Hi, next project: a suction-side cleaner for above-ground pools, the head that crawls over the floor on the end of the hose. We'd supply it to a big pool manufacturer who packs one with each pool kit and goes through our contract and our returns every year. Plan on 40,000 a year. The only supply is the pool's own filter pump, 60 to 100 litres a minute at 10 to 25 kPa of suction. It has to take the push-on cuff of a standard 38 mm (1 1/2 inch) pool hose. Assembled, it must fit a space of 620 x 450 x 400 mm in their carton and weigh no more than 1.3 kg.

It should find its own way over a vinyl floor at 2 m a minute or better, in up to 1.5 m of water, over liner seams and into the curved cove at the wall, without scratching the liner. It has to pass leaves, sand and gravel up to 5 mm, and it mustn't wind the hose up. People will haul on it: allow 150 N along the hose connection and a 100 N thumb push on anything that sticks out. It lives in chlorine and sun. Owners must be able to clear a blockage and change whatever wears with nothing more than a small screwdriver. In the kit photo it should look like something that swims, not like plumbing.

We have our own plastics and rubber shop, plus the usual outside firms for machining, sheet metal, castings, wire, springs, extrusions, plating and catalogue parts.

---

**What the brief sets**

At 2 m a minute the head covers 33 mm a second. The load cases are 150 N along the hose, 100 N on any fin, 25 kPa of suction, and 5 mm gravel in the water. 

**Getting travel out of a steady flow**

1. *A pulsing soft valve drives the head.* A turbine with wheels is the first alternative. With a 20 mm rotor radius and 1 m/s at the blades it turns at about 480 rpm, while a 100 mm wheel needs 6.4 rpm. That is a 75:1 gear train in gritty water. A rigid flapper needs no gears, but a stone on its seat holds it open. A soft tube closes round the stone. I choose a silicone diaphragm that chops the flow, so that the water column above it shoves the head along.

2. *The column is long and narrow.* Stopping it gives density x flow x length. At 60 l/min over the 277 mm of pipe and inner tube that is 1000 x 0.001 x 0.277 = 0.28 N s a beat. The bore starts at 25 mm, where 60 l/min runs at 2.0 m/s and carries gravel. A 32 mm bore would give 1.2 m/s, so the running column would suck the valve shut about 40% less hard.

3. *The tube leans at 45 degrees.* The shove then lifts and pulls equally. At 60 degrees the same tube would stand 428 mm high, and at 30 degrees it would make the head 623 mm long. Both break the carton limits.

**Opening the valve again**

4. *There are two tubes, one inside the other.* The inner one carries the column. The gap round it brings suction to the chamber outside the diaphragm, which pulls the walls open. A single tube would leave only the silicone's own spring to reopen them.

5. *The diaphragm is round at its ends and flattened to a 36 x 6 mm slit.* Walls are 2 mm and the folds 1.5 mm. The slit's 205 mm² passes 60 l/min at 4.9 m/s, a pressure drop of about 12 kPa, which starts the closing. The running column finishes it. I estimate 8 to 10 beats a second from about 45 l/min.

6. *A cassette holds it.* Two equal ABS halves from one mould snap round the diaphragm, and a 51 x 2.5 O-ring seals them in the body. Two ribs in the bore turn the slit upright. The owner opens the cassette in the hand instead of reaching into a tube.

**Holding on to the floor without sticking**

7. *A loose, soft disc, 402 mm over its fins.* A rigid skirt would bridge the cove. This one is 80 Shore A TPU, 3 mm thick at the hub and 2 mm at the rim, with ten pleats that fold and ten petals that ride over seams. Two grooves underneath let it hinge down from its moulded height of 11 mm. At 60 l/min I estimate 0.2 kPa under it: over 0.11 m² that is 22 N.

8. *A TPU foot pad keeps the water's way open.* Six channels of 30 x 10 mm give 1,800 mm², against 491 mm² in the bore. Its treads reach out to 98 mm radius, just short of the disc's inner holes, and prop the disc there. Outside them suction may still draw the disc down to 4 mm at those holes, too low for 5 mm gravel. Ten studs under the disc, two beside each hole, hold it 6 mm up. A straight line from the 10 mm treads to the rim passes 8.8 mm above the floor there, so the studs don't prop the rim.

9. *The foot is as wide as the cassette needs.* Cut at 45 degrees and 12.5 mm off centre at the top of the neck, the O-ring reaches 53 mm from the foot's axis. The hollow is therefore 54 mm in radius and the neck 56.5 mm.

**Letting the hose turn**

10. *The hose connector runs wet in a 32 mm HDPE bush, on a PTFE washer.* Acetal does not bear chlorine. Suction presses the connector down with up to 25 kPa x 1,450 mm² = 36 N. At a friction of 0.08 that drags about 0.07 N m. An O-ring would add drag, so only the flange on its washer and a 0.2 mm running gap seal the joint, and they leak a little.

11. *A screwed collar takes the pull.* It overlaps the connector's flange by 0.85 mm all round, 126 mm², so 150 N gives 1.2 MPa, where PP yields at about 25. The two turns of its thread carry under 1 MPa.

**Keeping upright and looking alive**

12. *Two steel slugs of 39 g sit in a pod 51 mm below the tube's axis.* They turn the keel down and balance the floating hose. Left empty, the pod would be a float.

13. *Wings, crest, back fin and keel give the swimming look.* They are ribs of the mouldings. A 100 N push on a wing, 48 mm from its root and spread over 96 mm of 3.5 mm section, gives about 25 MPa. A web ties the keel to the pod and the body's rim. I estimate 25 MPa there, with 35 at one edge.

**Making 40,000 a year**

- Lower body, upper housing, pod caps, connector and base plate: injection-moulded ASA, for sun. The body and housing are separate so that each has shorter cores; solvent cement joins them.
- Inner tube and cassette halves: moulded ABS, shaded by the housing and body.
- Collar and adjusting ring: moulded PP. The collar strips off its threaded core.
- Bush: moulded HDPE.
- Disc and pad: moulded TPU, a polyether grade that bears pool water.
- Diaphragm: silicone pressed round one mandrel, so no seam lies inside the folds.
- Internal tube: extruded PVC pipe 28 x 1.5, chamfered and cut to 60 mm.
- Keel weights: cold-headed steel, tumbled and zinc-plated.
- Bought: PTFE washer 43 x 48 x 0.5 and the EPDM O-ring.
- There are no cables, and the only hose is the pool's.

**Putting it together**

1. Place the slugs and cement the pod caps.
2. Cement the housing into the body; a key lines up the fins.
3. Drop in the inner tube, then bush, washer and connector. Screw on the collar and check that the connector spins.
4. Push the ring over the diaphragm's outlet and the pipe into it. Close the cassette round them and roll on the O-ring.
5. Slide the cassette in from below and click in the base plate.
6. Push on the disc, then the pad.

For service, pull off pad and disc, press two tabs through their windows with a screwdriver, and draw the cassette out by its stirrups. With the collar, connector and bush off, the inner tube lifts out at the top.

**Check against the brief**

The model that follows still lacks the relief valve and wall wheel called for here; both hold up its release.

| Target | Verdict |
| --- | --- |
| 60 to 100 l/min, 10 to 25 kPa | Up to about 60 l/min to be tested; above that not met yet. At 10 kPa the slit at rest passes only about 55 l/min, so it must be wider unless its flare wins back enough pressure. At 100 l/min a soft disc may hold down with 90 to 200 N and stall the head. The hose needs a guarded relief valve at its pump end, which lets in pool water once the head draws more than about 60 l/min; that adds a part to the kit. Its port and spring have to be worked out from the hold-down measured in a tank |
| 2 m a minute, finding its own way | To be tested. At 8 beats a second each must move the head 4 mm, which 0.28 N s does only against about 4 N of drag, so the hold-down has to ease at each beat. Steady, its 22 N would drag more at any friction above 0.2; if it eases too little, the disc's holes must grow. Finding its way waits for the wall wheel |
| 620 x 450 x 400 mm | Met without the wheel: about 550 x 402 x 356. To be checked with it |
| 1.3 kg | Met by estimate without the wheel: 1.1 kg. To be weighed with it |
| 38 mm hose cuff | Met: spigot 38 rising to 39.2 mm |
| Leaves, sand and gravel to 5 mm | To be tested. The slit is 6 mm at rest, and the studs hold the sucked-down disc 6 mm off the floor at its inner holes. Further out it must still lift over a stone, and the studs may weaken its grip |
| Seams and cove | Seams to be tested. Cove not met yet: head-on, the hose end stops the disc 550 - 402 = 148 mm short of the wall. It needs a free-turning TPU wheel to roll the head round along the wall, within the 44 mm of height and 0.2 kg still free. Its size, stiffness and bearing have to be worked out with a hose on, because the cuff reaches further forward than the bare spigot |
| Liner | To be tested. On the floor only TPU touches it, but the hose end leads and meets the wall first, so the wheel must touch before any hard part does. A head that tips over lays ASA fins on it; if their rounded edges mark vinyl, they need soft covers |
| 1.5 m of water | Met for the pod caps, the only sealed space, at about 9 N each, under 1 MPa in the 2 mm dome, if the cement joint is sound. A leak would reach the plated slugs, so the joint needs a leak test |
| Hose must not wind up | Endless swivel; drag to be tested |
| 150 N pull | Met by calculation from spigot to body, for a straight pull. To be tested with the disc sucked down: the pull may then strip disc and pad off the foot's bead, which would have to stand out more than its 1.5 mm |
| 100 N on fins | To be tested; the keel's edge has the least margin, 35 MPa where ASA yields at about 45. If it whitens, its web must be thicker |
| Chlorine and sun | Materials chosen for it; ageing to be tested |
| Screwdriver service | To be tested. No other tool is called for, but one screwdriver has to free the two tabs in turn |
| Looks | For you to judge |

Two more points are open. The diaphragm's folds strain an estimated 35 to 47% when widest, so its life needs a tank test; if they split early, their shape must change. On dry land the soft treads let the head lie over toward the hose. If you need it to stand there by itself, they must be firmer.

design.py (build123d, millimetres) builds the pieces and their assembly, and ends with product, the parts list, where each made piece names the folder of its shop programs. Its other words: bodies: what moves as one, the first standing still; joins: how the copies of a body hold; joints: a tree, each at 0 in the pose drawn; order: each copy with the way it comes from, and how far; show: about six seconds of the product at work; limbs: a latch, tab or flap that bends as part of its piece; yearly: how many are made in a year; spec: the ratings, loads, sizes and flows of such a product; lead: screwed in along its way. Part 1 of 2:

FILE: design.py
"""Head of a suction-side pool cleaner: a diaphragm in a leaning tube pulses the pump's flow and hops the head along on its disc."""

import functools
import math

from build123d import *


# Pieces on the tube: Z runs up the tube, X to its back, Y across. Disc and foot pad: Z up from the floor.
# Outlines are lists of corners, (u, v) or (u, v, radius); turned ones are (radius, height).
LEAN = 45
HEADING = -90
AXIS_HEIGHT = 6.5  # where the tube's axis crosses the disc's
UP = Vector(math.cos(math.radians(LEAN)), 0, math.sin(math.radians(LEAN)))
FLOOR = Plane(origin=UP * -AXIS_HEIGHT, x_dir=(UP.Z, 0, -UP.X), z_dir=UP)
FOOT_SECTION = Plane(origin=FLOOR.origin, x_dir=FLOOR.x_dir, z_dir=(0, -1, 0))
FOOT_ACROSS = Plane(origin=FLOOR.origin, x_dir=FLOOR.y_dir, z_dir=FLOOR.x_dir)
FOOT_AXIS = Axis(FLOOR.origin, UP)
DRAFT = math.tan(math.radians(0.6))
FIN, KEEL_THICK = 3.5, 4.3

# Foot
FLANGE_R, FLANGE_LOW, FLANGE_TOP = 64, 19, 22
NECK_R, NECK_BORE_R, NECK_FLAT, NECK_LOW = 56.5, 54, 52.6, 10
FOOT_BEAD_R, FOOT_BEAD_TOP, FOOT_RAMP = 58, 12.6, 2.1  # disc and foot pad ride up the ramp and over the bead

# Lower body
BODY_TOP, BODY_TOP_R = 195, 32.5
WAIST, WAIST_R, BODY_TAPER = 172, 29.6, math.tan(math.radians(1))
BODY_START = -45  # below the foot, which cuts the tube off
HOOD_END, HOOD_R, HOOD_SHIFT, HOOD_TAPER = 53, 32, 4, math.tan(math.radians(2.4))
HOOD_WALL = 2.7
SHOULDER, SHOULDER_TOP, SHOULDER_R, SHOULDER_CONE = 170, 172.5, 20.5, 1.5  # stops the cassette from below; the inner tube stands in its cone
GUIDE_W, GUIDE_LENGTH, GUIDE_NOSE = 2.4, 20, 4  # two pointed ribs turn the cassette, slit upright, before its O-ring grips
BORE_R, BORE_TAPER = 26.9, math.tan(math.radians(0.85))  # at the shoulder
LEAD_IN, LEAD_IN_LENGTH, RELIEF = 54, 3, 0.7  # the bore is wider below the seal, so that the O-ring passes hood and windows untouched
SOCKET_R, SOCKET_STEP, SOCKET_MOUTH_R = 27.5, 185, 28.7
KEY_W, KEY_R, KEY_TOP = 5, 24.6, 180  # clocks the upper housing
WINDOW_X, WINDOW_LOW, WINDOW_TOP = (27, 33), 31, 34
BACK_FIN = [(30, 121), (36.5, 114), (43, 103), (48, 88), (51.5, 71), (52, 53), (50, 34), (46.5, 13), (43, -5), (40, -19)]
BACK_FIN_HOLES = [(42, 65, 10), (43.5, 47, 6.5), (43.5, 35, 4.5)]
KEEL = [(-34, 221), (-40, 224), (-46, 225), (-52, 222), (-59, 216), (-65, 208), (-68, 198), (-68, 186), (-66, 175)]
KEEL_HOLE = (-52, 209, 7)
KEEL_WEB, KEEL_WEB_X, KEEL_WEB_HALF = 2.6, -35, 11  # a web across the keel's inner edge carries its free top
KEEL_LEG, KEEL_TIE_HALF = 11, 20
WING = dict(apex=(29.5, -15), radius=200, sweep=29, run=100, thick=2.3)
WING_EDGE = [(-1, 156), (18, 155.5), (32, 153.5), (45, 147), (54, 137), (59, 124), (64, 104), (72, 86), (80, 66), (84, 48), (83, 32), (79, 17), (73, 6), (64, 1), (52, 0),
             (42, -1), (35, -5), (32, -13)]
POD_AT, POD_R, POD_ROOT_R, POD_HALF = (-51, 172), 15.5, 17, 15
POD_BORE_R, POD_WEB = 13.6, 2.5  # a pocket on each side holds a weight
POD = Plane(origin=(POD_AT[0], 0, POD_AT[1]), x_dir=(1, 0, 0), z_dir=(0, 1, 0))
CAP_RISE = 6
CAP_WALL, CAP_SPIGOT, CAP_SPIGOT_WALL = 2, 4, 1.3
WEIGHT_D, WEIGHT_LENGTH, WEIGHT_CORNER = 26, 9.4, 0.5  # two steel slugs, sealed dry under the caps, turn the keel down and balance the floating hose

# Upper housing
HOUSING_R, HOUSING_TOP_R, RIM_TOP = 28.5, 26, 199
HOUSING_TOP, HOUSING_BORE_R, HOUSING_BORE_TAPER = 429.5, 23.5, math.tan(math.radians(0.5))
SEAT_R, SEAT_LENGTH = 23.4, 38  # takes the swivel bearing and the inner tube's spacers
CEMENT_GAP = 0.02  # a side: the tapered seats go together line to line, as solvent cement wants
CREST = [(26, 328), (34, 324), (43, 320.5), (49.5, 317), (53, 310), (54.5, 301), (54.5, 288), (53, 272), (49, 257), (43.5, 241), (37.5, 227), (33, 217), (31.5, 208), (31.5, 198)]
CREST_HOLES = [(44, 287, 11), (43, 272, 6.5), (42, 262, 4.5)]
SIDE_FIN = dict(apex=(21.5, 195), radius=280, sweep=27, run=25, thick=2)
SIDE_FIN_EDGE = [(18, 338), (28, 325), (31.5, 311), (32, 295), (32, 275), (33, 256), (34.5, 241), (35, 228), (32, 217), (26, 208), (22, 198)]
SIDE_RIB_X, SIDE_RIB_W, SIDE_RIB_TOP = 3, 3, 252
SCORES = [(10, 21, 271.5), (11.5, 20.5, 267.5)]
PIP_AT, PIP_ANGLE, PIP_LENGTH = 377, 134, 12

# Swivel
COLLAR_LOW, COLLAR_TOP, COLLAR_R, COLLAR_TOP_R = 424, 442, 28.5, 25
BEADS, BEAD_R, BEAD_RING_R = 24, 1.1, 27.9
THREAD_D, THREAD_PITCH, THREAD_DEPTH, THREAD_PLAY = 53, 2, 1, 0.1  # the collar screws on with a moulded thread and clamps the bearing's flange
THREAD_ROUND, THREAD_FLANK = 0.35, math.tan(math.radians(30))
BUSH_FLANGE, BUSH_FLANGE_R, BUSH_LENGTH, BUSH_BORE_R = 1.2, 25, 32, 21.5
BUSH_PLAY, BUSH_RIBS, BUSH_RIB_R = 0.25, 8, 0.8  # crush ribs take up the play in the seat
THRUST_R, THRUST, WASHER = 24, 2, 0.5  # suction draws the connector's flange onto a PTFE washer
SWIVEL_PLAY, SWIVEL_END_PLAY = 0.2, 0.8  # a tilted connector bears on its journal before its flange meets the collar
HOSE_STOP, HOSE_STOP_R, TIP = 451.5, 22.5, 476
SPIGOT_R, SPIGOT_ROOT_R = 19, 19.6  # takes the push-on cuff of a 38 mm (1 1/2 inch) pool hose
SPIGOT_WALL = 2.4

# Tubes
PIPE_D, PIPE_WALL, PIPE_LOW, PIPE_LENGTH, PIPE_CHAMFER = 28, 1.5, 151, 60, 0.6  # extruded pipe 28 x 1.5
PIPE_PLAY, PIPE_END_PLAY = 0.2, 2.5  # in the inner tube's socket
TUBE_LOW, TUBE_TOP, TUBE_WALL = 169.5, 428, 1.6
SPACER_R, SPACER_LENGTH, TUBE_END_PLAY = 22.8, 24, 0.3  # with collar and bearing off, the inner tube lifts out through the housing's top
PORTS, PORT_R, PORT_W, PORT_ARC = 4, 21, 3.6, 50  # let the suction into the chamber round the diaphragm

# Cassette and diaphragm
CASSETTE_LOW, CASSETTE_R, CASSETTE_WALL = 38, 26.5, 2
INLET_WALL, OUTLET_WALL, CROSS_WALL = 47, 156, 2.5
SEAL_AT, SEAL_CORD, SEAL_GROOVE = 61, 2.5, 3.4
SEAL_ROOT_R, SEAL_LAND_R = 26.4, 28.2  # an O-ring 51 x 2.5, stretched 3.5% and squeezed 14%, draws the halves together
LAP_LOW, LAP_TOP, LAP_HEIGHT, LAP_THICK, LAP_PLAY = 67, 124, 2, 1.3, 0.08  # tongue and groove line the halves up; under the O-ring the seam is plain
LATCH_AT, LATCH_W, LATCH_X, LATCH_THICK = 134, 8, 24, 1.2  # each half snaps into a window of the other; a pinch frees both
LATCH_ROOT, LATCH_REACH, LATCH_NOSE, LATCH_BARB = 4, 8, 3, 0.7
MOUTH_W, MOUTH_DEPTH = 16, 8  # the flared mouth of the slot for a guide rib
PULL_LOW, PULL_W, PULL_BAR, PULL_R = 20, 22, 3.5, 20.5  # a stirrup on each half, beside the throat, for a finger to draw the cassette out by
EAR_R, EAR_W = 20, 3  # the diaphragm's ears lie in the cassette's seam
VALVE_R, VALVE_WALL, OUTLET_R, VALVE_TOP = 13, 2, 16, 168.5
VALVE_FLANGE_R, VALVE_FLANGE = 23.5, 3  # suction draws it onto the cassette's inlet wall
VALVE_LIP, LIP_BEND = 3, 0.7  # a thin leaning lip that the throat bends with a finger's force
VALVE_STRETCH, RING_SQUEEZE = 0.4, 0.1  # a side: the pipe widens the outlet until it just fills the ring
FLAT_LOW, SLIT_LOW, SLIT_AT, FLAT_TOP = 56, 92, 110, 146  # a wedge, flat parallel walls that 2 kPa shut, and a long flare
SLIT_LENGTH, SLIT, SLIT_CROWN, FOLD_WALL = 36, 6, 1, 1.5  # the slit ends in round, thinned folds; its sides turn 1 degree from their middle
SLIT_RANGE = (20, 0.6)  # sucked open by the chamber, and drawn nearly shut by the flow
VALVE_RIBS, VALVE_RIB_PITCH, VALVE_RIB_TOP = 5, 4.5, 12
RING_LOW, RING_WIDTH, RING_WALL = 161, 5, 2.2

# Base plate
PLATE_R, PLATE = 52.3, 2.5
THROAT_TOP = INLET_WALL - VALVE_FLANGE - VALVE_LIP + LIP_BEND
THROAT_R, THROAT_WALL, THROAT_TAPER = 18, 2.2, math.tan(math.radians(1.5))
PILOT_ANGLE, HEEL_TOP, HEEL_PLAY = 140, -5, 0.1  # pilots in the cassette and a heel on the hood's wall keep the plate square
TAB_ANGLE, TAB_WIDTH, TAB_THICK, TAB_FREE = 32.5, 6.5, 2.2, 25
TAB_TRAVEL = 1.9  # a rib behind each tab keeps the screwdriver from bending it further
TAB_BARB, TAB_NOSE = 1.4, 3.6  # the nose ramps at 30 degrees; a screwdriver through the window frees the barb

# Disc
DISC_TURN, PETALS = -117, 10
RIM_R, RIM_LEAN = 188, 0.5
# The disc is drawn flat, as moulded. In air its own weight lays its rim on the floor; in water that lowers it 7 mm, and 1 N of suction the rest.
DISC_LOW, DISC_THICK, RIM_THICK = 11, 3, 2
FLEX_GROOVES, FLEX_W, FLEX_DEPTH = (76, 87), 6, 1.4  # rings in the underside, on which the sheet hinges down
HUB_R, HUB_RISE, HUB_THICK = 68, 4, 2.5
DISC_BORE_R, DISC_LEAD_IN = NECK_R + 0.75, 1
PLEAT_START, PLEAT_SLOPE, PLEAT_WALL = 95, 0.13, 2.3
PLEAT_FIN_START, PLEAT_FIN_TOP = 167, 26
PETAL_SIDES, PETAL_HEIGHTS = (-27, 34.5), (14.5, 22, 18.5)
SCROLL_CENTRE, SCROLL_R, SCROLL_ARC, SCROLL_RISE, RIB_HEIGHT = (171, 61), 88, (222, 288), 152, 1.5
DISC_HOLES = [(105, -10, 12), (134, 4, 12), (146, -4, 4), (160, -5, 4)]
DISC_BARS = [(122, -12, 20), (111, 10, 24)]
DISC_STUDS, STUD_D, STUD = [(109, -15), (109, -5)], 5, 6  # beside the inner holes, they keep the sheet above 5 mm gravel; none wedges between them and the treads
PANEL_AT, PANEL_SIZE, PANEL_DEPTH = 87, (20, 48), 0.5

# Foot pad
PAD_R, MOUTH_R, PAD_SOLE = 98, 37, 2.5  # the treads keep their height out to the disc's inner holes, and with the disc's studs hold these open under suction
TREADS, CHANNEL_W = 6, 30  # channels of one width, open up to the foot, so that nothing wedges in them
PAD_BAND, HOOK_ARC, HOOK_R = 4.3, 28, 56.7  # a band round the foot's bead, with a hook over each channel


def outline(corners, plane=Plane.XZ):
    with BuildSketch(plane) as sketch:
        Polygon(*(corner[:2] for corner in corners), align=None)
        for u, v, radius in (corner for corner in corners if len(corner) > 2):
            fillet(sketch.vertices().sort_by_distance((u, v, 0))[0], radius)
    return sketch.sketch


def ports(height):
    """The curved ports round the axis."""
    with BuildSketch(Plane.XY.offset(height)) as sketch:
        for k in range(PORTS):
            SlotArc(Edge.make_circle(PORT_R, start_angle=45 + 90 * k - PORT_ARC / 2, end_angle=45 + 90 * k + PORT_ARC / 2), PORT_W)
    return sketch.sketch


def fin(edge, root, holes, thick=FIN):
    """A fin in the middle plane, with a rounded edge and chamfered holes; root closes its outline inside the tube."""
    with BuildPart() as part:
        with BuildSketch(Plane.XZ):
            with BuildLine():
                Spline(*edge)
                Polyline(edge[-1], *root, edge[0])
            make_face()
        extrude(amount=thick / 2, both=True)
        fillet([e for e in part.edges().filter_by(GeomType.BSPLINE) if abs(e.center().Y) > 1], 1.2)
        for x, z, d in holes:
            section = [(0, -thick), (d / 2 + thick / 4, -thick), (d / 2, 0), (d / 2 + thick / 4, thick), (0, thick)]
            revolve(outline(section, Plane((x, 0, z))), Axis((x, 0, z), (0, 1, 0)), mode=Mode.SUBTRACT)
    return part.part


def root_blend(back, low, top):
    """The cove on both sides of a fin's root; back gives the X of the tube's back at a height."""
    with BuildPart() as part:
        with BuildSketch(Plane.XY.offset(low).shift_origin((back(low), 0, low))):
            with BuildLine():
                cove = ThreePointArc((-0.8, FIN + 1), (0.3, FIN / 2 + 0.6), (2.2, FIN / 2 - 0.5))
                Polyline(cove @ 1, (2.2, 0), (-0.8, 0), cove @ 0)
            make_face()
            mirror(about=Plane.XZ)
        run = Vector(back(top) - back(low), 0, top - low)
        extrude(amount=run.length, dir=run.normalized())
    return part.part


def blades(edge, apex, radius, sweep, run, thick):
    """A left and a right blade: an arc from the apex and a straight run in side view, thinning toward the tips for draft."""
    span = max(y for y, _ in edge) + 2
    x, z = apex
    rise = span * DRAFT / 2
    section = [(x + rise, 0), (x - rise, span), (x - rise - thick, span), (x - 3 * rise - thick, 0)]
    hinge = Axis((x - radius, 0, z), (0, -1, 0))
    with BuildPart() as part:
        start = outline(section, Plane.XY.offset(z))
        revolve(start, hinge, sweep)
        extrude(start.rotate(hinge, sweep), run, dir=Vector(0, 0, 1).rotate(Axis((0, 0, 0), hinge.direction), sweep))
        with BuildSketch(Plane.YZ):
            with BuildLine():
                Spline(*edge)
                Polyline(edge[-1], (-FIN, edge[-1][1]), (-FIN, edge[0][1]), edge[0])
            make_face()
        extrude(amount=radius, both=True, mode=Mode.INTERSECT)
        fillet([e for face in part.faces().filter_by(GeomType.EXTRUSION) for e in face.edges() if e.geom_type != GeomType.LINE], 0.8)
        mirror(about=Plane.XZ)
    return part.part


def body_r(height):
    return WAIST_R + (WAIST - height) * BODY_TAPER


def bore_r(height):
    return BORE_R + (SHOULDER - height) * BORE_TAPER


def hood_r(height):
    return HOOD_R + (HOOD_END - height) * HOOD_TAPER


def housing_r(height):
    return HOUSING_R + (HOUSING_TOP_R - HOUSING_R) * (height - RIM_TOP) / (COLLAR_LOW - RIM_TOP)


def housing_bore_r(height):
    return HOUSING_BORE_R + (HOUSING_TOP - height) * HOUSING_BORE_TAPER


HOOD_SECTION = Plane(origin=(HOOD_SHIFT, 0, 0), x_dir=(1, 0, 0), z_dir=(0, -1, 0))
HOOD_AXIS = Axis((HOOD_SHIFT, 0, 0), (0, 0, 1))
CONE_LOW = SHOULDER_TOP - SHOULDER_CONE
GUIDE_LOW = SHOULDER - GUIDE_LENGTH


def guide_ribs():
    """A pointed rib on each side of the bore, under the shoulder."""
    crest, half, lean = CASSETTE_R - CASSETTE_WALL, GUIDE_W / 2, GUIDE_LENGTH * DRAFT
    side = [(half, SHOULDER), (half - lean, GUIDE_LOW + GUIDE_NOSE), (0.3, GUIDE_LOW)]
    with BuildPart() as part:
        extrude(outline([*side, *((-x, z) for x, z in reversed(side))]), WAIST_R, dir=(0, 1, 0))
        extrude(outline([(crest, SHOULDER), (crest + lean, GUIDE_LOW), (WAIST_R, GUIDE_LOW), (WAIST_R, SHOULDER)], Plane.YZ), GUIDE_W, both=True, mode=Mode.INTERSECT)
        mirror(about=Plane.XZ)
    return part.part


@functools.cache
def cassette_room(start=BODY_START):
    """The lower body's bore, from below the foot into the shoulder."""
    ramp = HOOD_END - 5
    with BuildPart() as part:
        bore = [(bore_r(start) + RELIEF, start), (bore_r(LEAD_IN) + RELIEF, LEAD_IN), (bore_r(LEAD_IN + LEAD_IN_LENGTH), LEAD_IN + LEAD_IN_LENGTH), (BORE_R, SHOULDER)]
        revolve(outline([(0, start), *bore, (SHOULDER_R + 0.1, SHOULDER), (SHOULDER_R, CONE_LOW), (0, CONE_LOW)]), Axis.Z)
        hood = [(0, start), (hood_r(start) - HOOD_WALL, start), (hood_r(ramp) - HOOD_WALL, ramp), (hood_r(ramp) - HOOD_WALL - 6, ramp + 6), (0, ramp + 6)]
        revolve(outline(hood, HOOD_SECTION), HOOD_AXIS)
        add(guide_ribs(), mode=Mode.SUBTRACT)
    return part.part


@functools.cache
def socket_room():
    """The stepped socket for the upper housing, with its key."""
    low, mouth = SOCKET_R - (SOCKET_STEP - SHOULDER_TOP) * DRAFT, SOCKET_MOUTH_R - (BODY_TOP - SOCKET_STEP) * DRAFT
    with BuildPart() as part:
        cone = [(0, CONE_LOW), (SHOULDER_R, CONE_LOW), (SHOULDER_R + SHOULDER_CONE, SHOULDER_TOP)]
        revolve(outline([*cone, (low, SHOULDER_TOP), (SOCKET_R, SOCKET_STEP), (mouth, SOCKET_STEP + 1), (SOCKET_MOUTH_R, BODY_TOP - 0.6),
                         (SOCKET_MOUTH_R + 0.6, BODY_TOP), (0, BODY_TOP)]), Axis.Z)
        with BuildSketch(Plane.XY.offset(SHOULDER_TOP)):
            with Locations((KEY_R, 0)):
                Rectangle(KEY_W, KEY_W, align=(Align.MIN, Align.CENTER))
        extrude(amount=KEY_TOP - SHOULDER_TOP, taper=1, mode=Mode.SUBTRACT)
    return part.part


@functools.cache
def neck_room():
    """The hollow of the foot; its two flats centre the base plate."""
    with BuildPart() as part:
        revolve(outline([(0, NECK_LOW), (NECK_BORE_R + 0.2, NECK_LOW), (NECK_BORE_R, FLANGE_LOW), (0, FLANGE_LOW)], FOOT_SECTION), FOOT_AXIS)
        flats = [(-NECK_FLAT - 0.3, NECK_LOW - 1), (NECK_FLAT + 0.3, NECK_LOW - 1), (NECK_FLAT, FLANGE_LOW + 1), (-NECK_FLAT, FLANGE_LOW + 1)]
        extrude(outline(flats, FOOT_ACROSS), FLANGE_R, both=True, mode=Mode.INTERSECT)
    return part.part


def foot():
    """Flange, neck and bead: the disc turns in the groove between them."""
    ridge, eaves = FLANGE_TOP + 0.4, FLANGE_R + 1
    with BuildPart() as part:
        groove = [(NECK_R, FLANGE_LOW - 0.8), (NECK_R, FOOT_BEAD_TOP), (FOOT_BEAD_R, FOOT_BEAD_TOP - 0.1), (FOOT_BEAD_R, NECK_LOW + FOOT_RAMP), (NECK_R, NECK_LOW)]
        rim = [(FLANGE_R - 2.5, FLANGE_TOP + 1), (FLANGE_R, FLANGE_TOP - 1, 2), (FLANGE_R, FLANGE_LOW, 1)]
        revolve(outline([(0, FLANGE_TOP + 1), *rim, *groove, (0, NECK_LOW)], FOOT_SECTION), FOOT_AXIS)
        roof = [(-eaves, 0), (eaves, 0), (eaves, ridge - eaves * DRAFT), (0, ridge), (-eaves, ridge - eaves * DRAFT)]  # draft from the parting line
        extrude(outline(roof, FOOT_ACROSS), eaves, both=True, mode=Mode.INTERSECT)
    return part.part


def keel_web():
    """A leg stands square on the pod, a flared tie holds it to the body's rim, and from there it tapers up the keel's edge."""
    tie, top, back, root = BODY_TOP - 0.6, KEEL[0][1], KEEL_WEB_X - KEEL_WEB, 5 - WAIST_R
    knee = Vector(KEEL_WEB_X, tie - KEEL_WEB)
    down = (Vector(*POD_AT) - knee + Vector(KEEL_WEB / 2, -KEEL_WEB / 2)).normalized()
    heel = knee + down * KEEL_LEG
    toe = heel + Vector(down.Y, -down.X) * KEEL_WEB
    section = [(KEEL_WEB_X, top), (KEEL_WEB_X, tie, 2), (root, tie), (root, knee.Y), (knee.X, knee.Y, 0.6), (heel.X, heel.Y), (toe.X, toe.Y),
               (back, toe.Y + (back - toe.X) * down.Y / down.X, 2), (back, top)]
    side = [(KEEL_TIE_HALF + 1, POD_AT[1]), (KEEL_TIE_HALF + 1, tie + 1.5), (KEEL_WEB_HALF + 0.5, tie + 1.5), (KEEL_THICK / 2 - 0.5, top - 1)]
    plan = [(POD_AT[0], KEEL_WEB_HALF), (KEEL_WEB_X + 1.5, KEEL_WEB_HALF, 3), (root, KEEL_TIE_HALF)]
    with BuildPart() as part:
        extrude(outline(section), KEEL_TIE_HALF + 0.5, both=True, taper=0.6)
        extrude(outline([*side, *((-y, z) for y, z in reversed(side))], Plane.YZ), 2 * BODY_TOP_R, dir=(-1, 0, 0), mode=Mode.INTERSECT)
        extrude(outline([*plan, *((x, -y, *rest) for x, y, *rest in reversed(plan))], Plane.XY), top, dir=(0, 0, 1), mode=Mode.INTERSECT)
    return part.part


@functools.cache
def make_lower_body():
    with BuildPart() as part:
        with BuildSketch(Plane.XZ):  # tube, flared at the top
            with BuildLine():
                tube = Line((body_r(BODY_START), BODY_START), (WAIST_R, WAIST))
                flare = TangentArc(tube @ 1, (BODY_TOP_R, BODY_TOP - 2), tangent=tube % 1)
                Polyline(flare @ 1, (BODY_TOP_R, BODY_TOP - 0.4), (BODY_TOP_R - 0.4, BODY_TOP), (0, BODY_TOP), (0, BODY_START), tube @ 0)
            make_face()
        revolve(axis=Axis.Z)
        hood = [(0, BODY_START), (hood_r(BODY_START), BODY_START), (HOOD_R, HOOD_END, 1), (HOOD_R - 6, HOOD_END + 1.5), (0, HOOD_END + 1.5)]
        revolve(outline(hood, HOOD_SECTION), HOOD_AXIS)
        add(blades(WING_EDGE, **WING))
        add(fin(BACK_FIN, [(25, -19), (25, 121)], BACK_FIN_HOLES))
        add(root_blend(body_r, HOOD_END - 2, BACK_FIN[1][1] + 1))
        add(root_blend(lambda z: HOOD_SHIFT + hood_r(z), BACK_FIN[-2][1], HOOD_END - 1.5))
        add(fin(KEEL, [(-45, 175), (-42, 161), (-38, 154.5), (-28, 152), (-28, BODY_TOP - 8), (-31, BODY_TOP - 1), (-34, BODY_TOP - 0.5)], [KEEL_HOLE], KEEL_THICK))
        add(keel_web())
        split(bisect_by=FLOOR.offset(FLANGE_TOP - 1.5))
        add(foot())

        across, pod_section = Axis(POD.origin, POD.z_dir), Plane(POD.origin)
        revolve(outline([(0, -POD_HALF), (POD_R, -POD_HALF, 0.6), (POD_ROOT_R, 0), (POD_R, POD_HALF, 0.6), (0, POD_HALF)], pod_section), across)
        seat = [(0, POD_WEB / 2), (POD_BORE_R - POD_HALF * DRAFT, POD_WEB / 2, 0.4), (POD_BORE_R, POD_HALF - 0.4), (POD_BORE_R + 0.4, POD_HALF), (0, POD_HALF)]
        for side in (1, -1):  # pockets for the weights and seats for the caps
            revolve(outline([(r, side * y, *radius) for r, y, *radius in seat], pod_section), across, mode=Mode.SUBTRACT)

        add(cassette_room(), mode=Mode.SUBTRACT)
        add(socket_room(), mode=Mode.SUBTRACT)
        add(neck_room(), mode=Mode.SUBTRACT)
        with BuildSketch(Plane.XZ.offset(FIN + 2)):  # windows for the base plate's tabs
            with Locations((WINDOW_X[0], WINDOW_LOW)):
                Rectangle(WINDOW_X[1] - WINDOW_X[0] - 0.4, WINDOW_TOP - WINDOW_LOW - 0.4, align=Align.MIN)
        window = extrude(amount=HOOD_R, taper=-0.6, mode=Mode.SUBTRACT)
        mirror(window, Plane.XZ, mode=Mode.SUBTRACT)
    return part.part


@functools.cache
def make_pod_cap():
    spigot = POD_BORE_R - CEMENT_GAP
    with BuildPart() as part:
        with BuildSketch(Plane.XZ) as section:
            with BuildLine():
                dome = TangentArc((0, CAP_RISE), (POD_R - 0.8, 0.9), tangent=(1, 0))
                inside = TangentArc((0, CAP_RISE - CAP_WALL), (spigot - CAP_SPIGOT_WALL - 0.2, 0.3), tangent=(1, 0))
                Line(dome @ 0, inside @ 0)
                Polyline(dome @ 1, (POD_R - 0.6, 0), (spigot, 0), (spigot - CAP_SPIGOT * DRAFT, 0.5 - CAP_SPIGOT), (spigot - 0.3, -CAP_SPIGOT),
                         (spigot - CAP_SPIGOT_WALL, -CAP_SPIGOT), inside @ 1)
            make_face()
            fillet(section.vertices().sort_by_distance(inside @ 1)[0], 1)
        revolve(axis=Axis.Z)
    return part.part


def make_keel_weight():
    with BuildPart() as part:
        with BuildSketch():
            Circle(WEIGHT_D / 2)
        extrude(amount=WEIGHT_LENGTH)
        fillet(part.edges().filter_by(GeomType.CIRCLE), WEIGHT_CORNER)
    return part.part


SPIGOT_END = SHOULDER_TOP + 0.5
SEAT_LOW = HOUSING_TOP - SEAT_LENGTH
HOUSING_BORE = [(housing_bore_r(SPIGOT_END) + 0.3, SPIGOT_END), (housing_bore_r(SPIGOT_END + 0.3), SPIGOT_END + 0.3), (housing_bore_r(SEAT_LOW - 5), SEAT_LOW - 5),
                (SEAT_R - SEAT_LENGTH * DRAFT, SEAT_LOW)]


THREAD_ROOT_R = THREAD_D / 2 - THREAD_DEPTH


def thread_ridge(envelope, play=0.0):
    """A right-hand ridge with a round crest, within a turned envelope; with play, the groove that it runs in, drawn tight on its lower flank."""
    start, inner = COLLAR_LOW - THREAD_PITCH, THREAD_ROOT_R - 0.1
    apex, middle = THREAD_D / 2 + THREAD_ROUND + 1.5 * play, start + 0.7 * play
    half = (apex - inner) * THREAD_FLANK
    with BuildPart() as part:
        path = Helix(THREAD_PITCH, 5 * THREAD_PITCH, THREAD_D / 2, (0, 0, start), mode=Mode.PRIVATE)
        sweep(outline([(inner, middle - half), (apex, middle, THREAD_ROUND + play / 2), (inner, middle + half)]), path, is_frenet=True)
        revolve(outline(envelope), Axis.Z, mode=Mode.INTERSECT)
    return part.part


@functools.cache
def make_upper_housing():
    low, mouth = SOCKET_R - CEMENT_GAP, SOCKET_MOUTH_R - CEMENT_GAP
    end = low - (SOCKET_STEP - SPIGOT_END) * DRAFT
    spigot = [(end - 0.4, SPIGOT_END), (end, SPIGOT_END + 0.6), (low, SOCKET_STEP + 0.5), (mouth - (BODY_TOP - SOCKET_STEP) * DRAFT, SOCKET_STEP + 1.5), (mouth, BODY_TOP)]
    rim = [(BODY_TOP_R - 0.4, BODY_TOP), (BODY_TOP_R, BODY_TOP + 0.4), (BODY_TOP_R, RIM_TOP - 0.5, 1.5), (HOUSING_R, RIM_TOP + 0.5, 0.8)]
    neck = [(THREAD_ROOT_R, COLLAR_LOW), (THREAD_ROOT_R, HOUSING_TOP)]
    threaded = [(0, COLLAR_LOW + 0.2), (THREAD_ROOT_R - 0.2, COLLAR_LOW + 0.2), (COLLAR_R, COLLAR_LOW + 1.5), (COLLAR_R, HOUSING_TOP - 1.5), (THREAD_ROOT_R - 0.2, HOUSING_TOP - 0.1),
                (0, HOUSING_TOP - 0.1)]
    with BuildPart() as part:
        revolve(outline([(0, SPIGOT_END), *spigot, *rim, (HOUSING_TOP_R, COLLAR_LOW), *neck, (0, HOUSING_TOP)]), Axis.Z)
        add(thread_ridge(threaded))
        add(fin(CREST, [(20, CREST[-1][1]), (20, CREST[0][1])], CREST_HOLES))
        add(root_blend(housing_r, RIM_TOP - 2, CREST[1][1] + 1))
        add(blades(SIDE_FIN_EDGE, **SIDE_FIN))
        with BuildSketch(Plane.XY.offset(RIM_TOP - 1)):  # a tapering rib on each side
            with Locations((SIDE_RIB_X, 0)):
                SlotOverall(2 * BODY_TOP_R - 1.5, SIDE_RIB_W, rotation=90)
        with BuildSketch(Plane.XY.offset(SIDE_RIB_TOP)):
            with Locations((SIDE_RIB_X, 0)):
                SlotOverall(2 * HOUSING_TOP_R + 2, SIDE_RIB_W, rotation=90)
        loft(ruled=True)
        with Locations(*(Rot(0, 0, side * PIP_ANGLE) * Pos(housing_r(PIP_AT) - 0.8, 0, PIP_AT) for side in (1, -1))):
            Cylinder(1.6, PIP_LENGTH - 3.2)
            with Locations((0, 0, PIP_LENGTH / 2 - 1.6), (0, 0, 1.6 - PIP_LENGTH / 2)):
                Sphere(1.6)
        for x0, x1, z in SCORES:
            r = housing_r(z)
            first, last = (math.degrees(math.acos(x / r)) for x in (x1, x0))
            for start in (first, -last):
                revolve(outline([(r - 0.6, z), (r + 0.5, z - 1.1), (r + 0.5, z + 1.1)]).rotate(Axis.Z, start), Axis.Z, last - first, mode=Mode.SUBTRACT)
        revolve(outline([(0, SPIGOT_END), *HOUSING_BORE, (SEAT_R, HOUSING_TOP - 0.4), (SEAT_R + 0.4, HOUSING_TOP), (0, HOUSING_TOP)]), Axis.Z, mode=Mode.SUBTRACT)
        with BuildSketch(Plane.XY.offset(SPIGOT_END)):  # notch for the key
            with Locations((SOCKET_R, 0)):
                Rectangle(2 * KEY_W, KEY_W + 0.4)
        extrude(amount=KEY_TOP - SPIGOT_END + 0.5, taper=1, mode=Mode.SUBTRACT)
    return part.part


BUSH_TOP = HOUSING_TOP + BUSH_FLANGE
BUSH_LOW = HOUSING_TOP - BUSH_LENGTH
THRUST_LOW = BUSH_TOP + WASHER


def make_swivel_bearing():
    seat, lean = SEAT_R - BUSH_PLAY, BUSH_LENGTH * DRAFT
    with BuildPart() as part:
        revolve(outline([(BUSH_BORE_R - lean, BUSH_LOW), (seat - lean - 0.4, BUSH_LOW), (seat - lean, BUSH_LOW + 0.6), (seat, HOUSING_TOP, 0.3),
                         (BUSH_FLANGE_R, HOUSING_TOP), (BUSH_FLANGE_R - 0.05, BUSH_TOP), (BUSH_BORE_R + 0.4, BUSH_TOP), (BUSH_BORE_R, BUSH_TOP - 0.4)]), Axis.Z)
        with Locations((0, 0, HOUSING_TOP)), PolarLocations(SEAT_R - BUSH_RIB_R - 0.03, BUSH_RIBS, 180 / BUSH_RIBS):
            Cone(BUSH_RIB_R - lean, BUSH_RIB_R, BUSH_LENGTH - 1, align=(Align.CENTER, Align.CENTER, Align.MAX))
    return part.part


def make_thrust_washer():
    with BuildPart() as part:
        with BuildSketch():
            Circle(THRUST_R)
            Circle(BUSH_BORE_R, mode=Mode.SUBTRACT)
        extrude(amount=WASHER)
    return part.part


def make_swivel_connector():
    root, bore, low = BUSH_BORE_R - SWIVEL_PLAY, HOSE_STOP_R - 3.5, BUSH_LOW + 1
    tail = root - BUSH_LENGTH * DRAFT
    with BuildPart() as part:
        inside = [(SPIGOT_R - SPIGOT_WALL, TIP), (SPIGOT_ROOT_R - SPIGOT_WALL, HOSE_STOP + 1, 2), (bore, HOSE_STOP - 3, 2), (bore + 0.45, low)]
        journal = [(tail - 0.5, low), (tail, low + 0.8), (root, THRUST_LOW, 0.15), (THRUST_R, THRUST_LOW), (THRUST_R - 0.05, THRUST_LOW + THRUST),
                   (HOSE_STOP_R + 0.2, THRUST_LOW + THRUST, 0.3)]
        revolve(outline([*inside, *journal, (HOSE_STOP_R, HOSE_STOP - 0.5, 1.5), (SPIGOT_ROOT_R, HOSE_STOP + 0.5, 0.5), (SPIGOT_R, TIP, 1)]), Axis.Z)
    return part.part


COLLAR_SHOULDER = THRUST_LOW + THRUST + SWIVEL_END_PLAY
COLLAR_BORE = [(THREAD_D / 2 + 0.2, COLLAR_LOW), (THREAD_ROOT_R + THREAD_PLAY + 0.06, COLLAR_LOW + 0.6),
               (THREAD_ROOT_R + THREAD_PLAY, BUSH_TOP, 0.3), (THRUST_R + 0.4, BUSH_TOP), (THRUST_R + 0.3, COLLAR_SHOULDER, 0.4), (HOSE_STOP_R + 0.6, COLLAR_SHOULDER),
               (HOSE_STOP_R + 0.5, COLLAR_TOP)]


@functools.cache
def make_swivel_collar():
    threaded = [(0, COLLAR_LOW - 0.5), (COLLAR_R, COLLAR_LOW - 0.5), (COLLAR_R, HOUSING_TOP - 0.7), (THREAD_ROOT_R - 0.2, HOUSING_TOP + 0.7), (0, HOUSING_TOP + 0.7)]
    with BuildPart() as part:
        revolve(outline([*COLLAR_BORE, (COLLAR_TOP_R, COLLAR_TOP, 1.5), (COLLAR_TOP_R + 0.2, COLLAR_TOP - 6, 0.6), (COLLAR_R - 0.1, COLLAR_TOP - 9.5, 3),
                         (COLLAR_R, COLLAR_LOW)]), Axis.Z)
        add(thread_ridge(threaded, THREAD_PLAY), mode=Mode.SUBTRACT)
        with Locations((0, 0, COLLAR_LOW)), PolarLocations(BEAD_RING_R, BEADS):
            Sphere(BEAD_R)
    return part.part


SOCKET_END = PIPE_LOW + PIPE_LENGTH + PIPE_END_PLAY
TUBE_MOUTH_R = PIPE_D / 2 + PIPE_PLAY + (SOCKET_END - TUBE_LOW) * DRAFT
TUBE_SOCKET = [(TUBE_MOUTH_R + 0.8, TUBE_LOW), (TUBE_MOUTH_R, TUBE_LOW + 1.5), (PIPE_D / 2 + PIPE_PLAY, SOCKET_END), (PIPE_D / 2 - PIPE_WALL, SOCKET_END)]
TUBE_TOP_R = PIPE_D / 2 - PIPE_WALL + (TUBE_TOP - SOCKET_END) * HOUSING_BORE_TAPER


def spacers(corners):
    """Four fins of this outline round the inner tube; the suction passes between them."""
    with BuildPart() as part:
        extrude(outline(corners), 1.5, both=True)
        extrude(outline([(PIPE_D / 2, -1), (SPACER_R + 1, -0.8), (SPACER_R + 1, 0.8), (PIPE_D / 2, 1)], Plane.XY), TUBE_TOP, dir=(0, 0, 1), mode=Mode.INTERSECT)
        Cylinder(SPACER_R, 2 * TUBE_TOP, mode=Mode.INTERSECT)
    return [part.part.rotate(Axis.Z, 90 * k) for k in range(4)]


def make_inner_tube():
    socket_r, tip, top = TUBE_MOUTH_R + TUBE_WALL, SPACER_R + 0.5, BUSH_LOW - TUBE_END_PLAY
    with BuildPart() as part:
        revolve(outline([*TUBE_SOCKET, (TUBE_TOP_R, TUBE_TOP), (TUBE_TOP_R + TUBE_WALL, TUBE_TOP), (PIPE_D / 2 - PIPE_WALL + TUBE_WALL, SOCKET_END + 6),
                         (socket_r - 0.4, SOCKET_END + 1), (socket_r, TUBE_LOW)]), Axis.Z)
        cone = [(SHOULDER_R + z - CONE_LOW - 0.02, z) for z in (TUBE_LOW, CONE_LOW + tip - SHOULDER_R)]
        add(spacers([(socket_r - 0.7, TUBE_LOW), *cone, (tip, TUBE_LOW + 8), (socket_r - 0.7, TUBE_LOW + SPACER_LENGTH)]))  # feet, in the shoulder's cone
        add(spacers([(TUBE_TOP_R + 0.4, top - SPACER_LENGTH), (tip, top - 8), (tip, top), (TUBE_TOP_R + 0.4, top + 0.2)]))  # in the housing's seat, under the bearing
    return part.part


def make_internal_tube():
    with BuildPart() as part:
        with BuildSketch():
            Circle(PIPE_D / 2)
            Circle(PIPE_D / 2 - PIPE_WALL, mode=Mode.SUBTRACT)
        extrude(amount=PIPE_LENGTH)
        chamfer(part.edges().filter_by(GeomType.CIRCLE).group_by(SortBy.RADIUS)[-1], PIPE_CHAMFER)
    return part.part


def at_latch(corners, width=LATCH_W, way=1):
    """An outline across the cassette, drawn out over the latch's width, which grows for draft toward this way of Y."""
    near, far = (width / 2 + side * way * (CASSETTE_R + 1) * DRAFT for side in (-1, 1))
    sides = [(-CASSETTE_R - 1, LATCH_AT - near), (CASSETTE_R + 1, LATCH_AT - far), (CASSETTE_R + 1, LATCH_AT + far), (-CASSETTE_R - 1, LATCH_AT + near)]
    with BuildPart(mode=Mode.PRIVATE) as part:
        extrude(outline(corners, Plane.XY.offset(LATCH_AT)), width, both=True)
        extrude(outline(sides, Plane.YZ), CASSETTE_R + 2, both=True, mode=Mode.INTERSECT)
    return part.part


def catch_x(depth):
    """The face in the other side of the seam along which a latch slides in."""
    return -LATCH_X - 0.15 + (depth - LATCH_REACH) * 3 * DRAFT


def inner_rooms():
    """Cut from the seam: a notch in which the latch stands free, and the way for the other half's."""
    depth = LATCH_REACH + LATCH_NOSE + 0.4
    return [at_latch([(EAR_R, 0), (CASSETTE_R + 1, 0), (CASSETTE_R + 1, LATCH_ROOT), (EAR_R, LATCH_ROOT)], LATCH_W + 3, -1),
            at_latch([(catch_x(0), 0), (catch_x(depth), depth), (-EAR_R, depth), (-EAR_R, 0)], LATCH_W + 0.8, -1)]


def outer_rooms():
    """Cut from outside: a flat behind the latch's barb, one that ends in the catch for the other half's, and the slot for a guide rib."""
    catch = LATCH_REACH - 0.05
    slot = [(GUIDE_W / 2 + 0.3, GUIDE_LOW - 1), (GUIDE_W / 2 + 0.3, SHOULDER - MOUTH_DEPTH), (MOUTH_W / 2, SHOULDER)]
    floor = Plane.XZ.offset(CASSETTE_WALL + 1.5 - CASSETTE_R)
    return [at_latch([(LATCH_X, -LATCH_REACH), (CASSETTE_R + 1, -LATCH_REACH), (CASSETTE_R + 1, CASSETTE_R), (LATCH_X - CASSETTE_R * DRAFT, CASSETTE_R)]),
            at_latch([(catch_x(catch), catch), (-CASSETTE_R - 1, catch), (-CASSETTE_R - 1, CASSETTE_R), (catch_x(CASSETTE_R), CASSETTE_R)], LATCH_W + 0.8),
            extrude(outline([*slot, *((-x, z) for x, z in reversed(slot))], floor), 2 * CASSETTE_WALL, dir=(0, 1, 0), mode=Mode.PRIVATE)]


@functools.cache
def make_cassette_half():
    inner, land = CASSETTE_R - CASSETTE_WALL, 2
    side = SEAL_AT - SEAL_GROOVE / 2
    groove = [(CASSETTE_R, side - land - 1), (SEAL_LAND_R, side - land + 0.5), (SEAL_LAND_R, side - 0.15), (SEAL_ROOT_R, side)]
    groove += [(r, 2 * SEAL_AT - z) for r, z in reversed(groove)]
    with BuildPart() as part:
        for low, hole in ((INLET_WALL, VALVE_R + VALVE_WALL), (OUTLET_WALL, OUTLET_R + VALVE_STRETCH)):  # cross walls that hold the diaphragm's ends
            lean = CASSETTE_R * DRAFT
            extrude(outline([(0, low + 0.1), (CASSETTE_R, low + 0.1 - lean), (CASSETTE_R, low + CROSS_WALL), (0, low + CROSS_WALL - lean)], Plane.YZ), CASSETTE_R, both=True)
            with Locations((0, 0, low)):
                Cylinder(hole, 4 * CROSS_WALL, mode=Mode.SUBTRACT)
        Cylinder(inner + 1, 2 * SHOULDER, mode=Mode.INTERSECT)
        revolve(outline([(inner + 0.5, CASSETTE_LOW), (CASSETTE_R, CASSETTE_LOW), *groove, (CASSETTE_R, SHOULDER - 0.8), (CASSETTE_R - 0.6, SHOULDER), (inner, SHOULDER),
                         (inner, CASSETTE_LOW + 0.5)]), Axis.Z, 180)
        stirrup = [(PULL_R, PULL_LOW + 0.1), (CASSETTE_R - 0.8, PULL_LOW), (CASSETTE_R, PULL_LOW + 0.8), (CASSETTE_R, CASSETTE_LOW + 1), (inner, CASSETTE_LOW + 1),
                   (inner, PULL_LOW + PULL_BAR, 0.8), (PULL_R, PULL_LOW + PULL_BAR - 0.2, 1)]
        with BuildPart():
            revolve(outline(stirrup), Axis.Z, 180)
            with BuildSketch(Plane.XZ):
                with Locations((0, CASSETTE_LOW)):
                    RectangleRounded(PULL_W, 2 * (CASSETTE_LOW - PULL_LOW + 1), 3)
                with Locations((0, (CASSETTE_LOW + PULL_LOW + PULL_BAR) / 2 + 0.1)):
                    RectangleRounded(PULL_W - 2 * PULL_BAR, CASSETTE_LOW - PULL_LOW - PULL_BAR - 0.4, 2, mode=Mode.SUBTRACT)
            extrude(amount=-CASSETTE_R - 1, mode=Mode.INTERSECT)
        extrude(ports(OUTLET_WALL + CROSS_WALL + 0.1), CROSS_WALL + 0.4, dir=(0, 0, -1), taper=1, mode=Mode.SUBTRACT)
        with BuildSketch(Plane.XY.offset(INLET_WALL - 0.5)):  # notches for the ears
            Rectangle(2 * EAR_R + 0.3, EAR_W + 0.1)
        extrude(amount=CROSS_WALL + 1, mode=Mode.SUBTRACT)

        flat = CASSETTE_R - 3 * LAP_THICK  # the seam is thickened for a tongue on one side and a groove on the other: two equal halves go together
        for way in (1, -1):
            strip = [(way * x, y) for x, y in ((flat, 0), (inner + 0.5, 0), (inner - 0.7, 10.5), (flat - 0.15, 10.5))]
            extrude(outline(strip, Plane.XY.offset(LAP_LOW - 1.5)), OUTLET_WALL - LAP_LOW + 2.5, dir=(0, 0, 1))
        middle = flat + 1.5 * LAP_THICK - LAP_PLAY
        with BuildSketch(Plane.XZ):
            with Locations((middle, (LAP_LOW + LAP_TOP) / 2)):
                Rectangle(LAP_THICK, LAP_TOP - LAP_LOW)
        extrude(amount=LAP_HEIGHT, taper=1)
        with Locations((-middle, 0, (LAP_LOW + LAP_TOP) / 2)):
            Box(LAP_THICK + 2 * LAP_PLAY, 2 * LAP_HEIGHT + 0.4, LAP_TOP - LAP_LOW + 0.2, mode=Mode.SUBTRACT)

        back, tip, crest = LATCH_X - LATCH_THICK, LATCH_REACH + LATCH_NOSE, LATCH_BARB - catch_x(LATCH_REACH)
        barb = [(LATCH_X, -LATCH_REACH), (crest, -LATCH_REACH), (crest - 0.05, -LATCH_REACH - 0.5), (LATCH_X - 0.3, -tip)]
        add(inner_rooms(), mode=Mode.SUBTRACT)
        add(at_latch([(back, -tip), (back - 0.2, tip + 0.5), (LATCH_X, tip + 0.5), *barb]))
        add(outer_rooms(), mode=Mode.SUBTRACT)
    return part.part


def oval(half_length, half_width, crown):
    """Two sides that each turn by crown degrees from their middle, joined by two round folds."""
    sin, cos = math.sin(math.radians(crown)), math.cos(math.radians(crown))
    fold = half_length - sin * (half_length - half_width) / (sin + cos - 1)
    x, y = half_length - fold + fold * sin, fold * cos
    points = [(x, -y), (half_length, 0), (x, y), (0, half_width), (-x, y), (-half_length, 0), (-x, -y), (0, -half_width), (x, -y)]
    return Wire([Edge.make_three_point_arc(*points[k:k + 3]) for k in (0, 2, 4, 6)])


@functools.cache
def flat_tube(share):
    """The diaphragm's working length, out to this share of its wall: round at both ends and pinched to a slit, with about the same girth all along."""
    round_r = VALVE_R + share * VALVE_WALL
    ends = ((round_r, SLIT_LENGTH / 2 + share * FOLD_WALL), (round_r, SLIT / 2 + share * VALVE_WALL), (45, SLIT_CROWN))
    sections = []
    for z in range(FLAT_LOW, FLAT_TOP + 1, 6):
        reach = min((z - FLAT_LOW) / (SLIT_LOW - FLAT_LOW), 1, (FLAT_TOP - z) / (FLAT_TOP - SLIT_AT))
        pinch = (1 - math.cos(math.pi * reach)) / 2
        sections.append(Pos(0, 0, z) * oval(*(a + pinch * (b - a) for a, b in ends)))
    return Solid.make_loft(sections)


VALVE_LOW = INLET_WALL - VALVE_FLANGE
LIP_EDGE = (VALVE_R + 3.7, VALVE_LOW - VALVE_LIP + 0.4)
VALVE_INLET = [(VALVE_R + 2.8, VALVE_LOW - VALVE_LIP), (VALVE_R, VALVE_LOW + 0.3), (VALVE_R, FLAT_LOW)]
VALVE_OUTLET = [(VALVE_R, FLAT_TOP), (PIPE_D / 2 - PIPE_WALL, PIPE_LOW), (PIPE_D / 2 - VALVE_STRETCH, PIPE_LOW), (PIPE_D / 2 - VALVE_STRETCH, VALVE_TOP - 1.5), (PIPE_D / 2 + 0.5, VALVE_TOP)]


@functools.cache
def make_diaphragm():
    neck, bead = VALVE_R + VALVE_WALL, OUTLET_R + 2
    lip = [(neck - 0.3, VALVE_LOW), LIP_EDGE, (LIP_EDGE[0] - 0.4, VALVE_LOW - VALVE_LIP)]
    inlet = [(neck, FLAT_LOW), (neck, INLET_WALL + CROSS_WALL + 3.5), (bead - 0.5, INLET_WALL + CROSS_WALL + 2), (bead - 0.5, INLET_WALL + CROSS_WALL), (neck, INLET_WALL + CROSS_WALL - 0.2),
             (neck, INLET_WALL + 0.2), (VALVE_FLANGE_R, INLET_WALL + 0.2), (VALVE_FLANGE_R, VALVE_LOW)]
    ring = [(OUTLET_R + 1.4, VALVE_TOP - 1), (OUTLET_R + 1.4, RING_LOW + RING_WIDTH + 0.1), (OUTLET_R, RING_LOW + RING_WIDTH + 0.1), (OUTLET_R, RING_LOW - 0.1), (bead, RING_LOW - 0.1)]
    collar = [(bead, OUTLET_WALL + CROSS_WALL), (OUTLET_R, OUTLET_WALL + CROSS_WALL - 0.1), (OUTLET_R, OUTLET_WALL), (bead, OUTLET_WALL - 0.1), (bead, OUTLET_WALL - 2.2),
              (OUTLET_R, OUTLET_WALL - 3.5), (OUTLET_R, FLAT_TOP + 3), (neck, FLAT_TOP)]
    with BuildPart() as part:
        add(flat_tube(1))
        with BuildSketch(Plane.YZ.offset(-VALVE_RIB_PITCH * (VALVE_RIBS - 1) / 2 - 0.9)):  # ribs keep the outlet from being sucked into the pipe
            side = [(SLIT / 2 + 1, SLIT_AT + 2), (VALVE_RIB_TOP, SLIT_AT + 14), (VALVE_RIB_TOP, FLAT_TOP - 3)]
            Polygon(*side, *((-y, z) for y, z in reversed(side)), align=None)
        rib = extrude(amount=1.8, mode=Mode.PRIVATE)
        with Locations(*((k * VALVE_RIB_PITCH, 0, 0) for k in range(VALVE_RIBS))):
            add(rib)
        add(flat_tube(0), mode=Mode.SUBTRACT)
        for side in (1, -1):
            ear = [(neck - 1, INLET_WALL - 1), (EAR_R, INLET_WALL - 1), (EAR_R, INLET_WALL + CROSS_WALL + 1), (neck - 1, FLAT_LOW - 0.5)]
            extrude(outline([(side * x, z) for x, z in ear]), EAR_W / 2, both=True)
        revolve(outline([*VALVE_INLET, *inlet, *lip]), Axis.Z)
        revolve(outline([*VALVE_OUTLET, (OUTLET_R + 0.3, VALVE_TOP), *ring, *collar]), Axis.Z)
    return part.part


def make_adjusting_ring():
    bore, outer = OUTLET_R + VALVE_STRETCH - RING_SQUEEZE, OUTLET_R + RING_WALL
    with BuildPart() as part:
        revolve(outline([(bore + 0.5, 0), (outer, 0), (outer - 0.1, RING_WIDTH, 0.5), (bore, RING_WIDTH), (bore + 0.05, 0.5)]), Axis.Z)
    return part.part


def make_cassette_seal():
    with BuildPart() as part:
        Torus(SEAL_ROOT_R + SEAL_CORD / 2, SEAL_CORD / 2)  # as stretched into its groove
    return part.part


def throat_r(height):
    return THROAT_R + (THROAT_TOP - height) * THROAT_TAPER


THROAT_BORE = [(throat_r(BODY_START) - THROAT_WALL, BODY_START), (throat_r(THROAT_TOP - 5) - THROAT_WALL, THROAT_TOP - 5), (VALVE_R + 0.5, THROAT_TOP - 1.5), (VALVE_R + 0.7, THROAT_TOP)]
TAB_R = hood_r(WINDOW_LOW) - HOOD_WALL - 0.15
TAB_CATCH = WINDOW_LOW + 0.02
TAB_ROOT_R = TAB_R - (TAB_CATCH - BODY_START) * DRAFT


def tab_sector(corners, side):
    """An outline swept round the hood's axis over one tab's width, which grows toward the plate for draft."""
    root = TAB_WIDTH / 2 + (WINDOW_TOP - BODY_START) * DRAFT
    with BuildPart() as part:
        revolve(outline(corners, HOOD_SECTION).rotate(HOOD_AXIS, -TAB_ANGLE / 2), HOOD_AXIS, TAB_ANGLE)
        extrude(outline([(-root, BODY_START), (root, BODY_START), (TAB_WIDTH / 2, WINDOW_TOP + 1), (-TAB_WIDTH / 2, WINDOW_TOP + 1)], Plane.YZ), FLANGE_R,
                dir=(1, 0, 0), mode=Mode.INTERSECT)
    return part.part.rotate(HOOD_AXIS, side * TAB_ANGLE)

def barb_room(side):
    """The notch in the plate under a barb."""
    with BuildPart() as part:
        add(tab_sector([(TAB_ROOT_R, BODY_START), (PLATE_R, BODY_START), (PLATE_R, TAB_CATCH), (TAB_R, TAB_CATCH)], 0))
        extrude(outline([(0, BODY_START), (TAB_R + 18, BODY_START), (TAB_R + 5, TAB_CATCH), (0, TAB_CATCH)], HOOD_SECTION), TAB_WIDTH, both=True, mode=Mode.INTERSECT)
    return part.part.rotate(HOOD_AXIS, side * TAB_ANGLE)


@functools.cache
def make_base_plate():
    with BuildPart() as part:
        revolve(outline([(0, BODY_START), (throat_r(BODY_START), BODY_START), (THROAT_R, THROAT_TOP, 0.5), (0, THROAT_TOP)]), Axis.Z)
        pilot = CASSETTE_R - CASSETTE_WALL - 0.15
        for angle in (0, PILOT_ANGLE, -PILOT_ANGLE):  # ribs that pilot the throat in the cassette
            with BuildSketch(Plane.XY.offset(BODY_START)):
                Rectangle(pilot + 0.9, 3, angle, align=(Align.MIN, Align.CENTER))
            with BuildSketch(Plane.XY.offset(THROAT_TOP - 0.5)):
                Rectangle(pilot, 1.3, angle, align=(Align.MIN, Align.CENTER))
            loft(ruled=True)
        heel = [(HOOD_SHIFT + hood_r(z) - HOOD_WALL - HEEL_PLAY, z) for z in (BODY_START, HEEL_TOP)]
        with BuildPart():
            extrude(outline([(THROAT_R, BODY_START), *heel, (THROAT_R, HEEL_TOP + 25)]), 2, both=True)
            extrude(outline([(-1.6, BODY_START), (1.6, BODY_START), (0.9, HEEL_TOP + 25), (-0.9, HEEL_TOP + 25)], Plane.YZ), FLANGE_R, dir=(1, 0, 0), mode=Mode.INTERSECT)
        for side in (1, -1):
            tab = [(TAB_ROOT_R, BODY_START), (TAB_R, TAB_CATCH), (TAB_R + 0.15 + TAB_BARB, TAB_CATCH), (TAB_R + 0.1 + TAB_BARB, TAB_CATCH + 0.6), (TAB_R - 0.6, TAB_CATCH + TAB_NOSE),
                   (TAB_R - TAB_THICK, TAB_CATCH + TAB_NOSE), (TAB_ROOT_R - TAB_THICK - 0.9, BODY_START)]
            add(tab_sector(tab, side))
            brace = Plane(origin=(HOOD_SHIFT, 0, 0)).rotated((0, 0, side * TAB_ANGLE))
            with BuildSketch(brace.offset(BODY_START)):
                Rectangle(TAB_ROOT_R - 1, 3, align=(Align.MIN, Align.CENTER))
            with BuildSketch(brace.offset(TAB_CATCH - TAB_FREE)):
                Rectangle(TAB_ROOT_R - 1, 1.9, align=(Align.MIN, Align.CENTER))
            loft(ruled=True)
            stop = TAB_R - TAB_THICK - TAB_TRAVEL
            with BuildSketch(brace.offset(TAB_CATCH - TAB_FREE)):
                Rectangle(stop + 0.3, 1.9, align=(Align.MIN, Align.CENTER))
            with BuildSketch(brace.offset(WINDOW_TOP)):
                Rectangle(stop, 1.3, align=(Align.MIN, Align.CENTER))
            loft(ruled=True)
        split(bisect_by=FLOOR.offset(NECK_LOW + PLATE / 2))
        for height, shift, radius in ((NECK_LOW, PLATE / 2, PLATE_R), (NECK_LOW + PLATE, -PLATE / 2, PLATE_R - 0.2)):  # the rim leans with the tube
            with BuildSketch(FLOOR.offset(height)):
                with Locations((shift, 0)):
                    Circle(radius)
        loft(ruled=True)
        add([barb_room(side) for side in (1, -1)], mode=Mode.SUBTRACT)
        revolve(outline([(0, BODY_START), *THROAT_BORE, (0, THROAT_TOP)]), Axis.Z, mode=Mode.SUBTRACT)
    return part.part


HUB_LOW = DISC_LOW + HUB_RISE
PAD_TOP = HUB_LOW - 0.1
BAND_R = FOOT_BEAD_R + PAD_BAND
PAD_DRAFT = math.tan(math.radians(2))


def round_pad(feature):
    """A copy at each channel."""
    return [feature.rotate(Axis.Z, (k + 0.5) * 360 / TREADS) for k in range(TREADS)]


def channels(top, bottom, height):
    """Straight ways from the mouth out, so wide at their top and bottom."""
    section = [(-bottom / 2, 0), (bottom / 2, 0), (top / 2, height), (-top / 2, height)]
    return round_pad(extrude(outline(section, Plane.YZ.offset(MOUTH_R - 10)), PAD_R, dir=(1, 0, 0), mode=Mode.PRIVATE))


def tread_pockets():
    """The treads are cored out from above, inside and outside the band."""
    lean, wide = NECK_LOW * PAD_DRAFT, CHANNEL_W + 2 * PAD_SOLE
    with BuildPart() as part:
        for inner, outer in ((MOUTH_R + 3, FOOT_BEAD_R - 0.3), (BAND_R + 0.3, PAD_R - PAD_SOLE)):
            revolve(outline([(inner + lean, PAD_SOLE), (outer - lean, PAD_SOLE), (outer, NECK_LOW), (inner, NECK_LOW)]).rotate(Axis.Z, 180 / TREADS), Axis.Z)
        add(channels(wide, wide + 2 * lean, NECK_LOW), mode=Mode.SUBTRACT)
    return part.part


@functools.cache
def make_foot_pad():
    band = [(BAND_R - 0.1, PAD_TOP - 0.5), (BAND_R - 0.6, PAD_TOP), (FOOT_BEAD_R + 0.1, PAD_TOP), (FOOT_BEAD_R, NECK_LOW)]
    with BuildPart() as part:
        revolve(outline([(MOUTH_R + 1, 0), (PAD_R - NECK_LOW * PAD_DRAFT, 0, 0.6), (PAD_R, NECK_LOW), (BAND_R, NECK_LOW), *band, (MOUTH_R, NECK_LOW)]).rotate(Axis.Z, 180 / TREADS), Axis.Z)
        add(channels(CHANNEL_W, CHANNEL_W + 2 * NECK_LOW * PAD_DRAFT, NECK_LOW), mode=Mode.SUBTRACT)
        add(tread_pockets(), mode=Mode.SUBTRACT)
        hook = outline([(HOOK_R, FOOT_BEAD_TOP), (BAND_R - 1.5, FOOT_BEAD_TOP), (BAND_R - 1.5, PAD_TOP), (HOOK_R + 1, PAD_TOP), (HOOK_R, FOOT_BEAD_TOP + 0.5)])
        add(round_pad(revolve(hook.rotate(Axis.Z, -HOOK_ARC / 2), Axis.Z, HOOK_ARC, mode=Mode.PRIVATE)))
    return part.part


RIM_HEIGHT = PLEAT_FIN_TOP + 4
RIM_CONE = [(0, DISC_LOW), (RIM_R, DISC_LOW), (RIM_R + RIM_LEAN * RIM_HEIGHT, DISC_LOW + RIM_HEIGHT), (0, DISC_LOW + RIM_HEIGHT)]
HUB_ROOM = [(0, DISC_LOW), (HUB_R + 1, DISC_LOW), (HUB_R - 2, HUB_LOW, 1), (0, HUB_LOW)]


def flex_grooves():
    corners = ((-FLEX_W / 2 - 1, 0), (FLEX_W / 2 + 1, 0), (FLEX_W / 2 - 1, FLEX_DEPTH, 1.5), (1 - FLEX_W / 2, FLEX_DEPTH, 1.5))
    return [revolve(outline([(radius + r, DISC_LOW + z, *rest) for r, z, *rest in corners]), Axis.Z, mode=Mode.PRIVATE) for radius in FLEX_GROOVES]


def sheet_top(radius):
    """The sheet thins toward its rim."""
    return DISC_LOW + DISC_THICK + (RIM_THICK - DISC_THICK) * (radius - HUB_R) / (RIM_R - HUB_R)


def crest_top(radius):
    return sheet_top(PLEAT_START) + (radius - PLEAT_START) * PLEAT_SLOPE
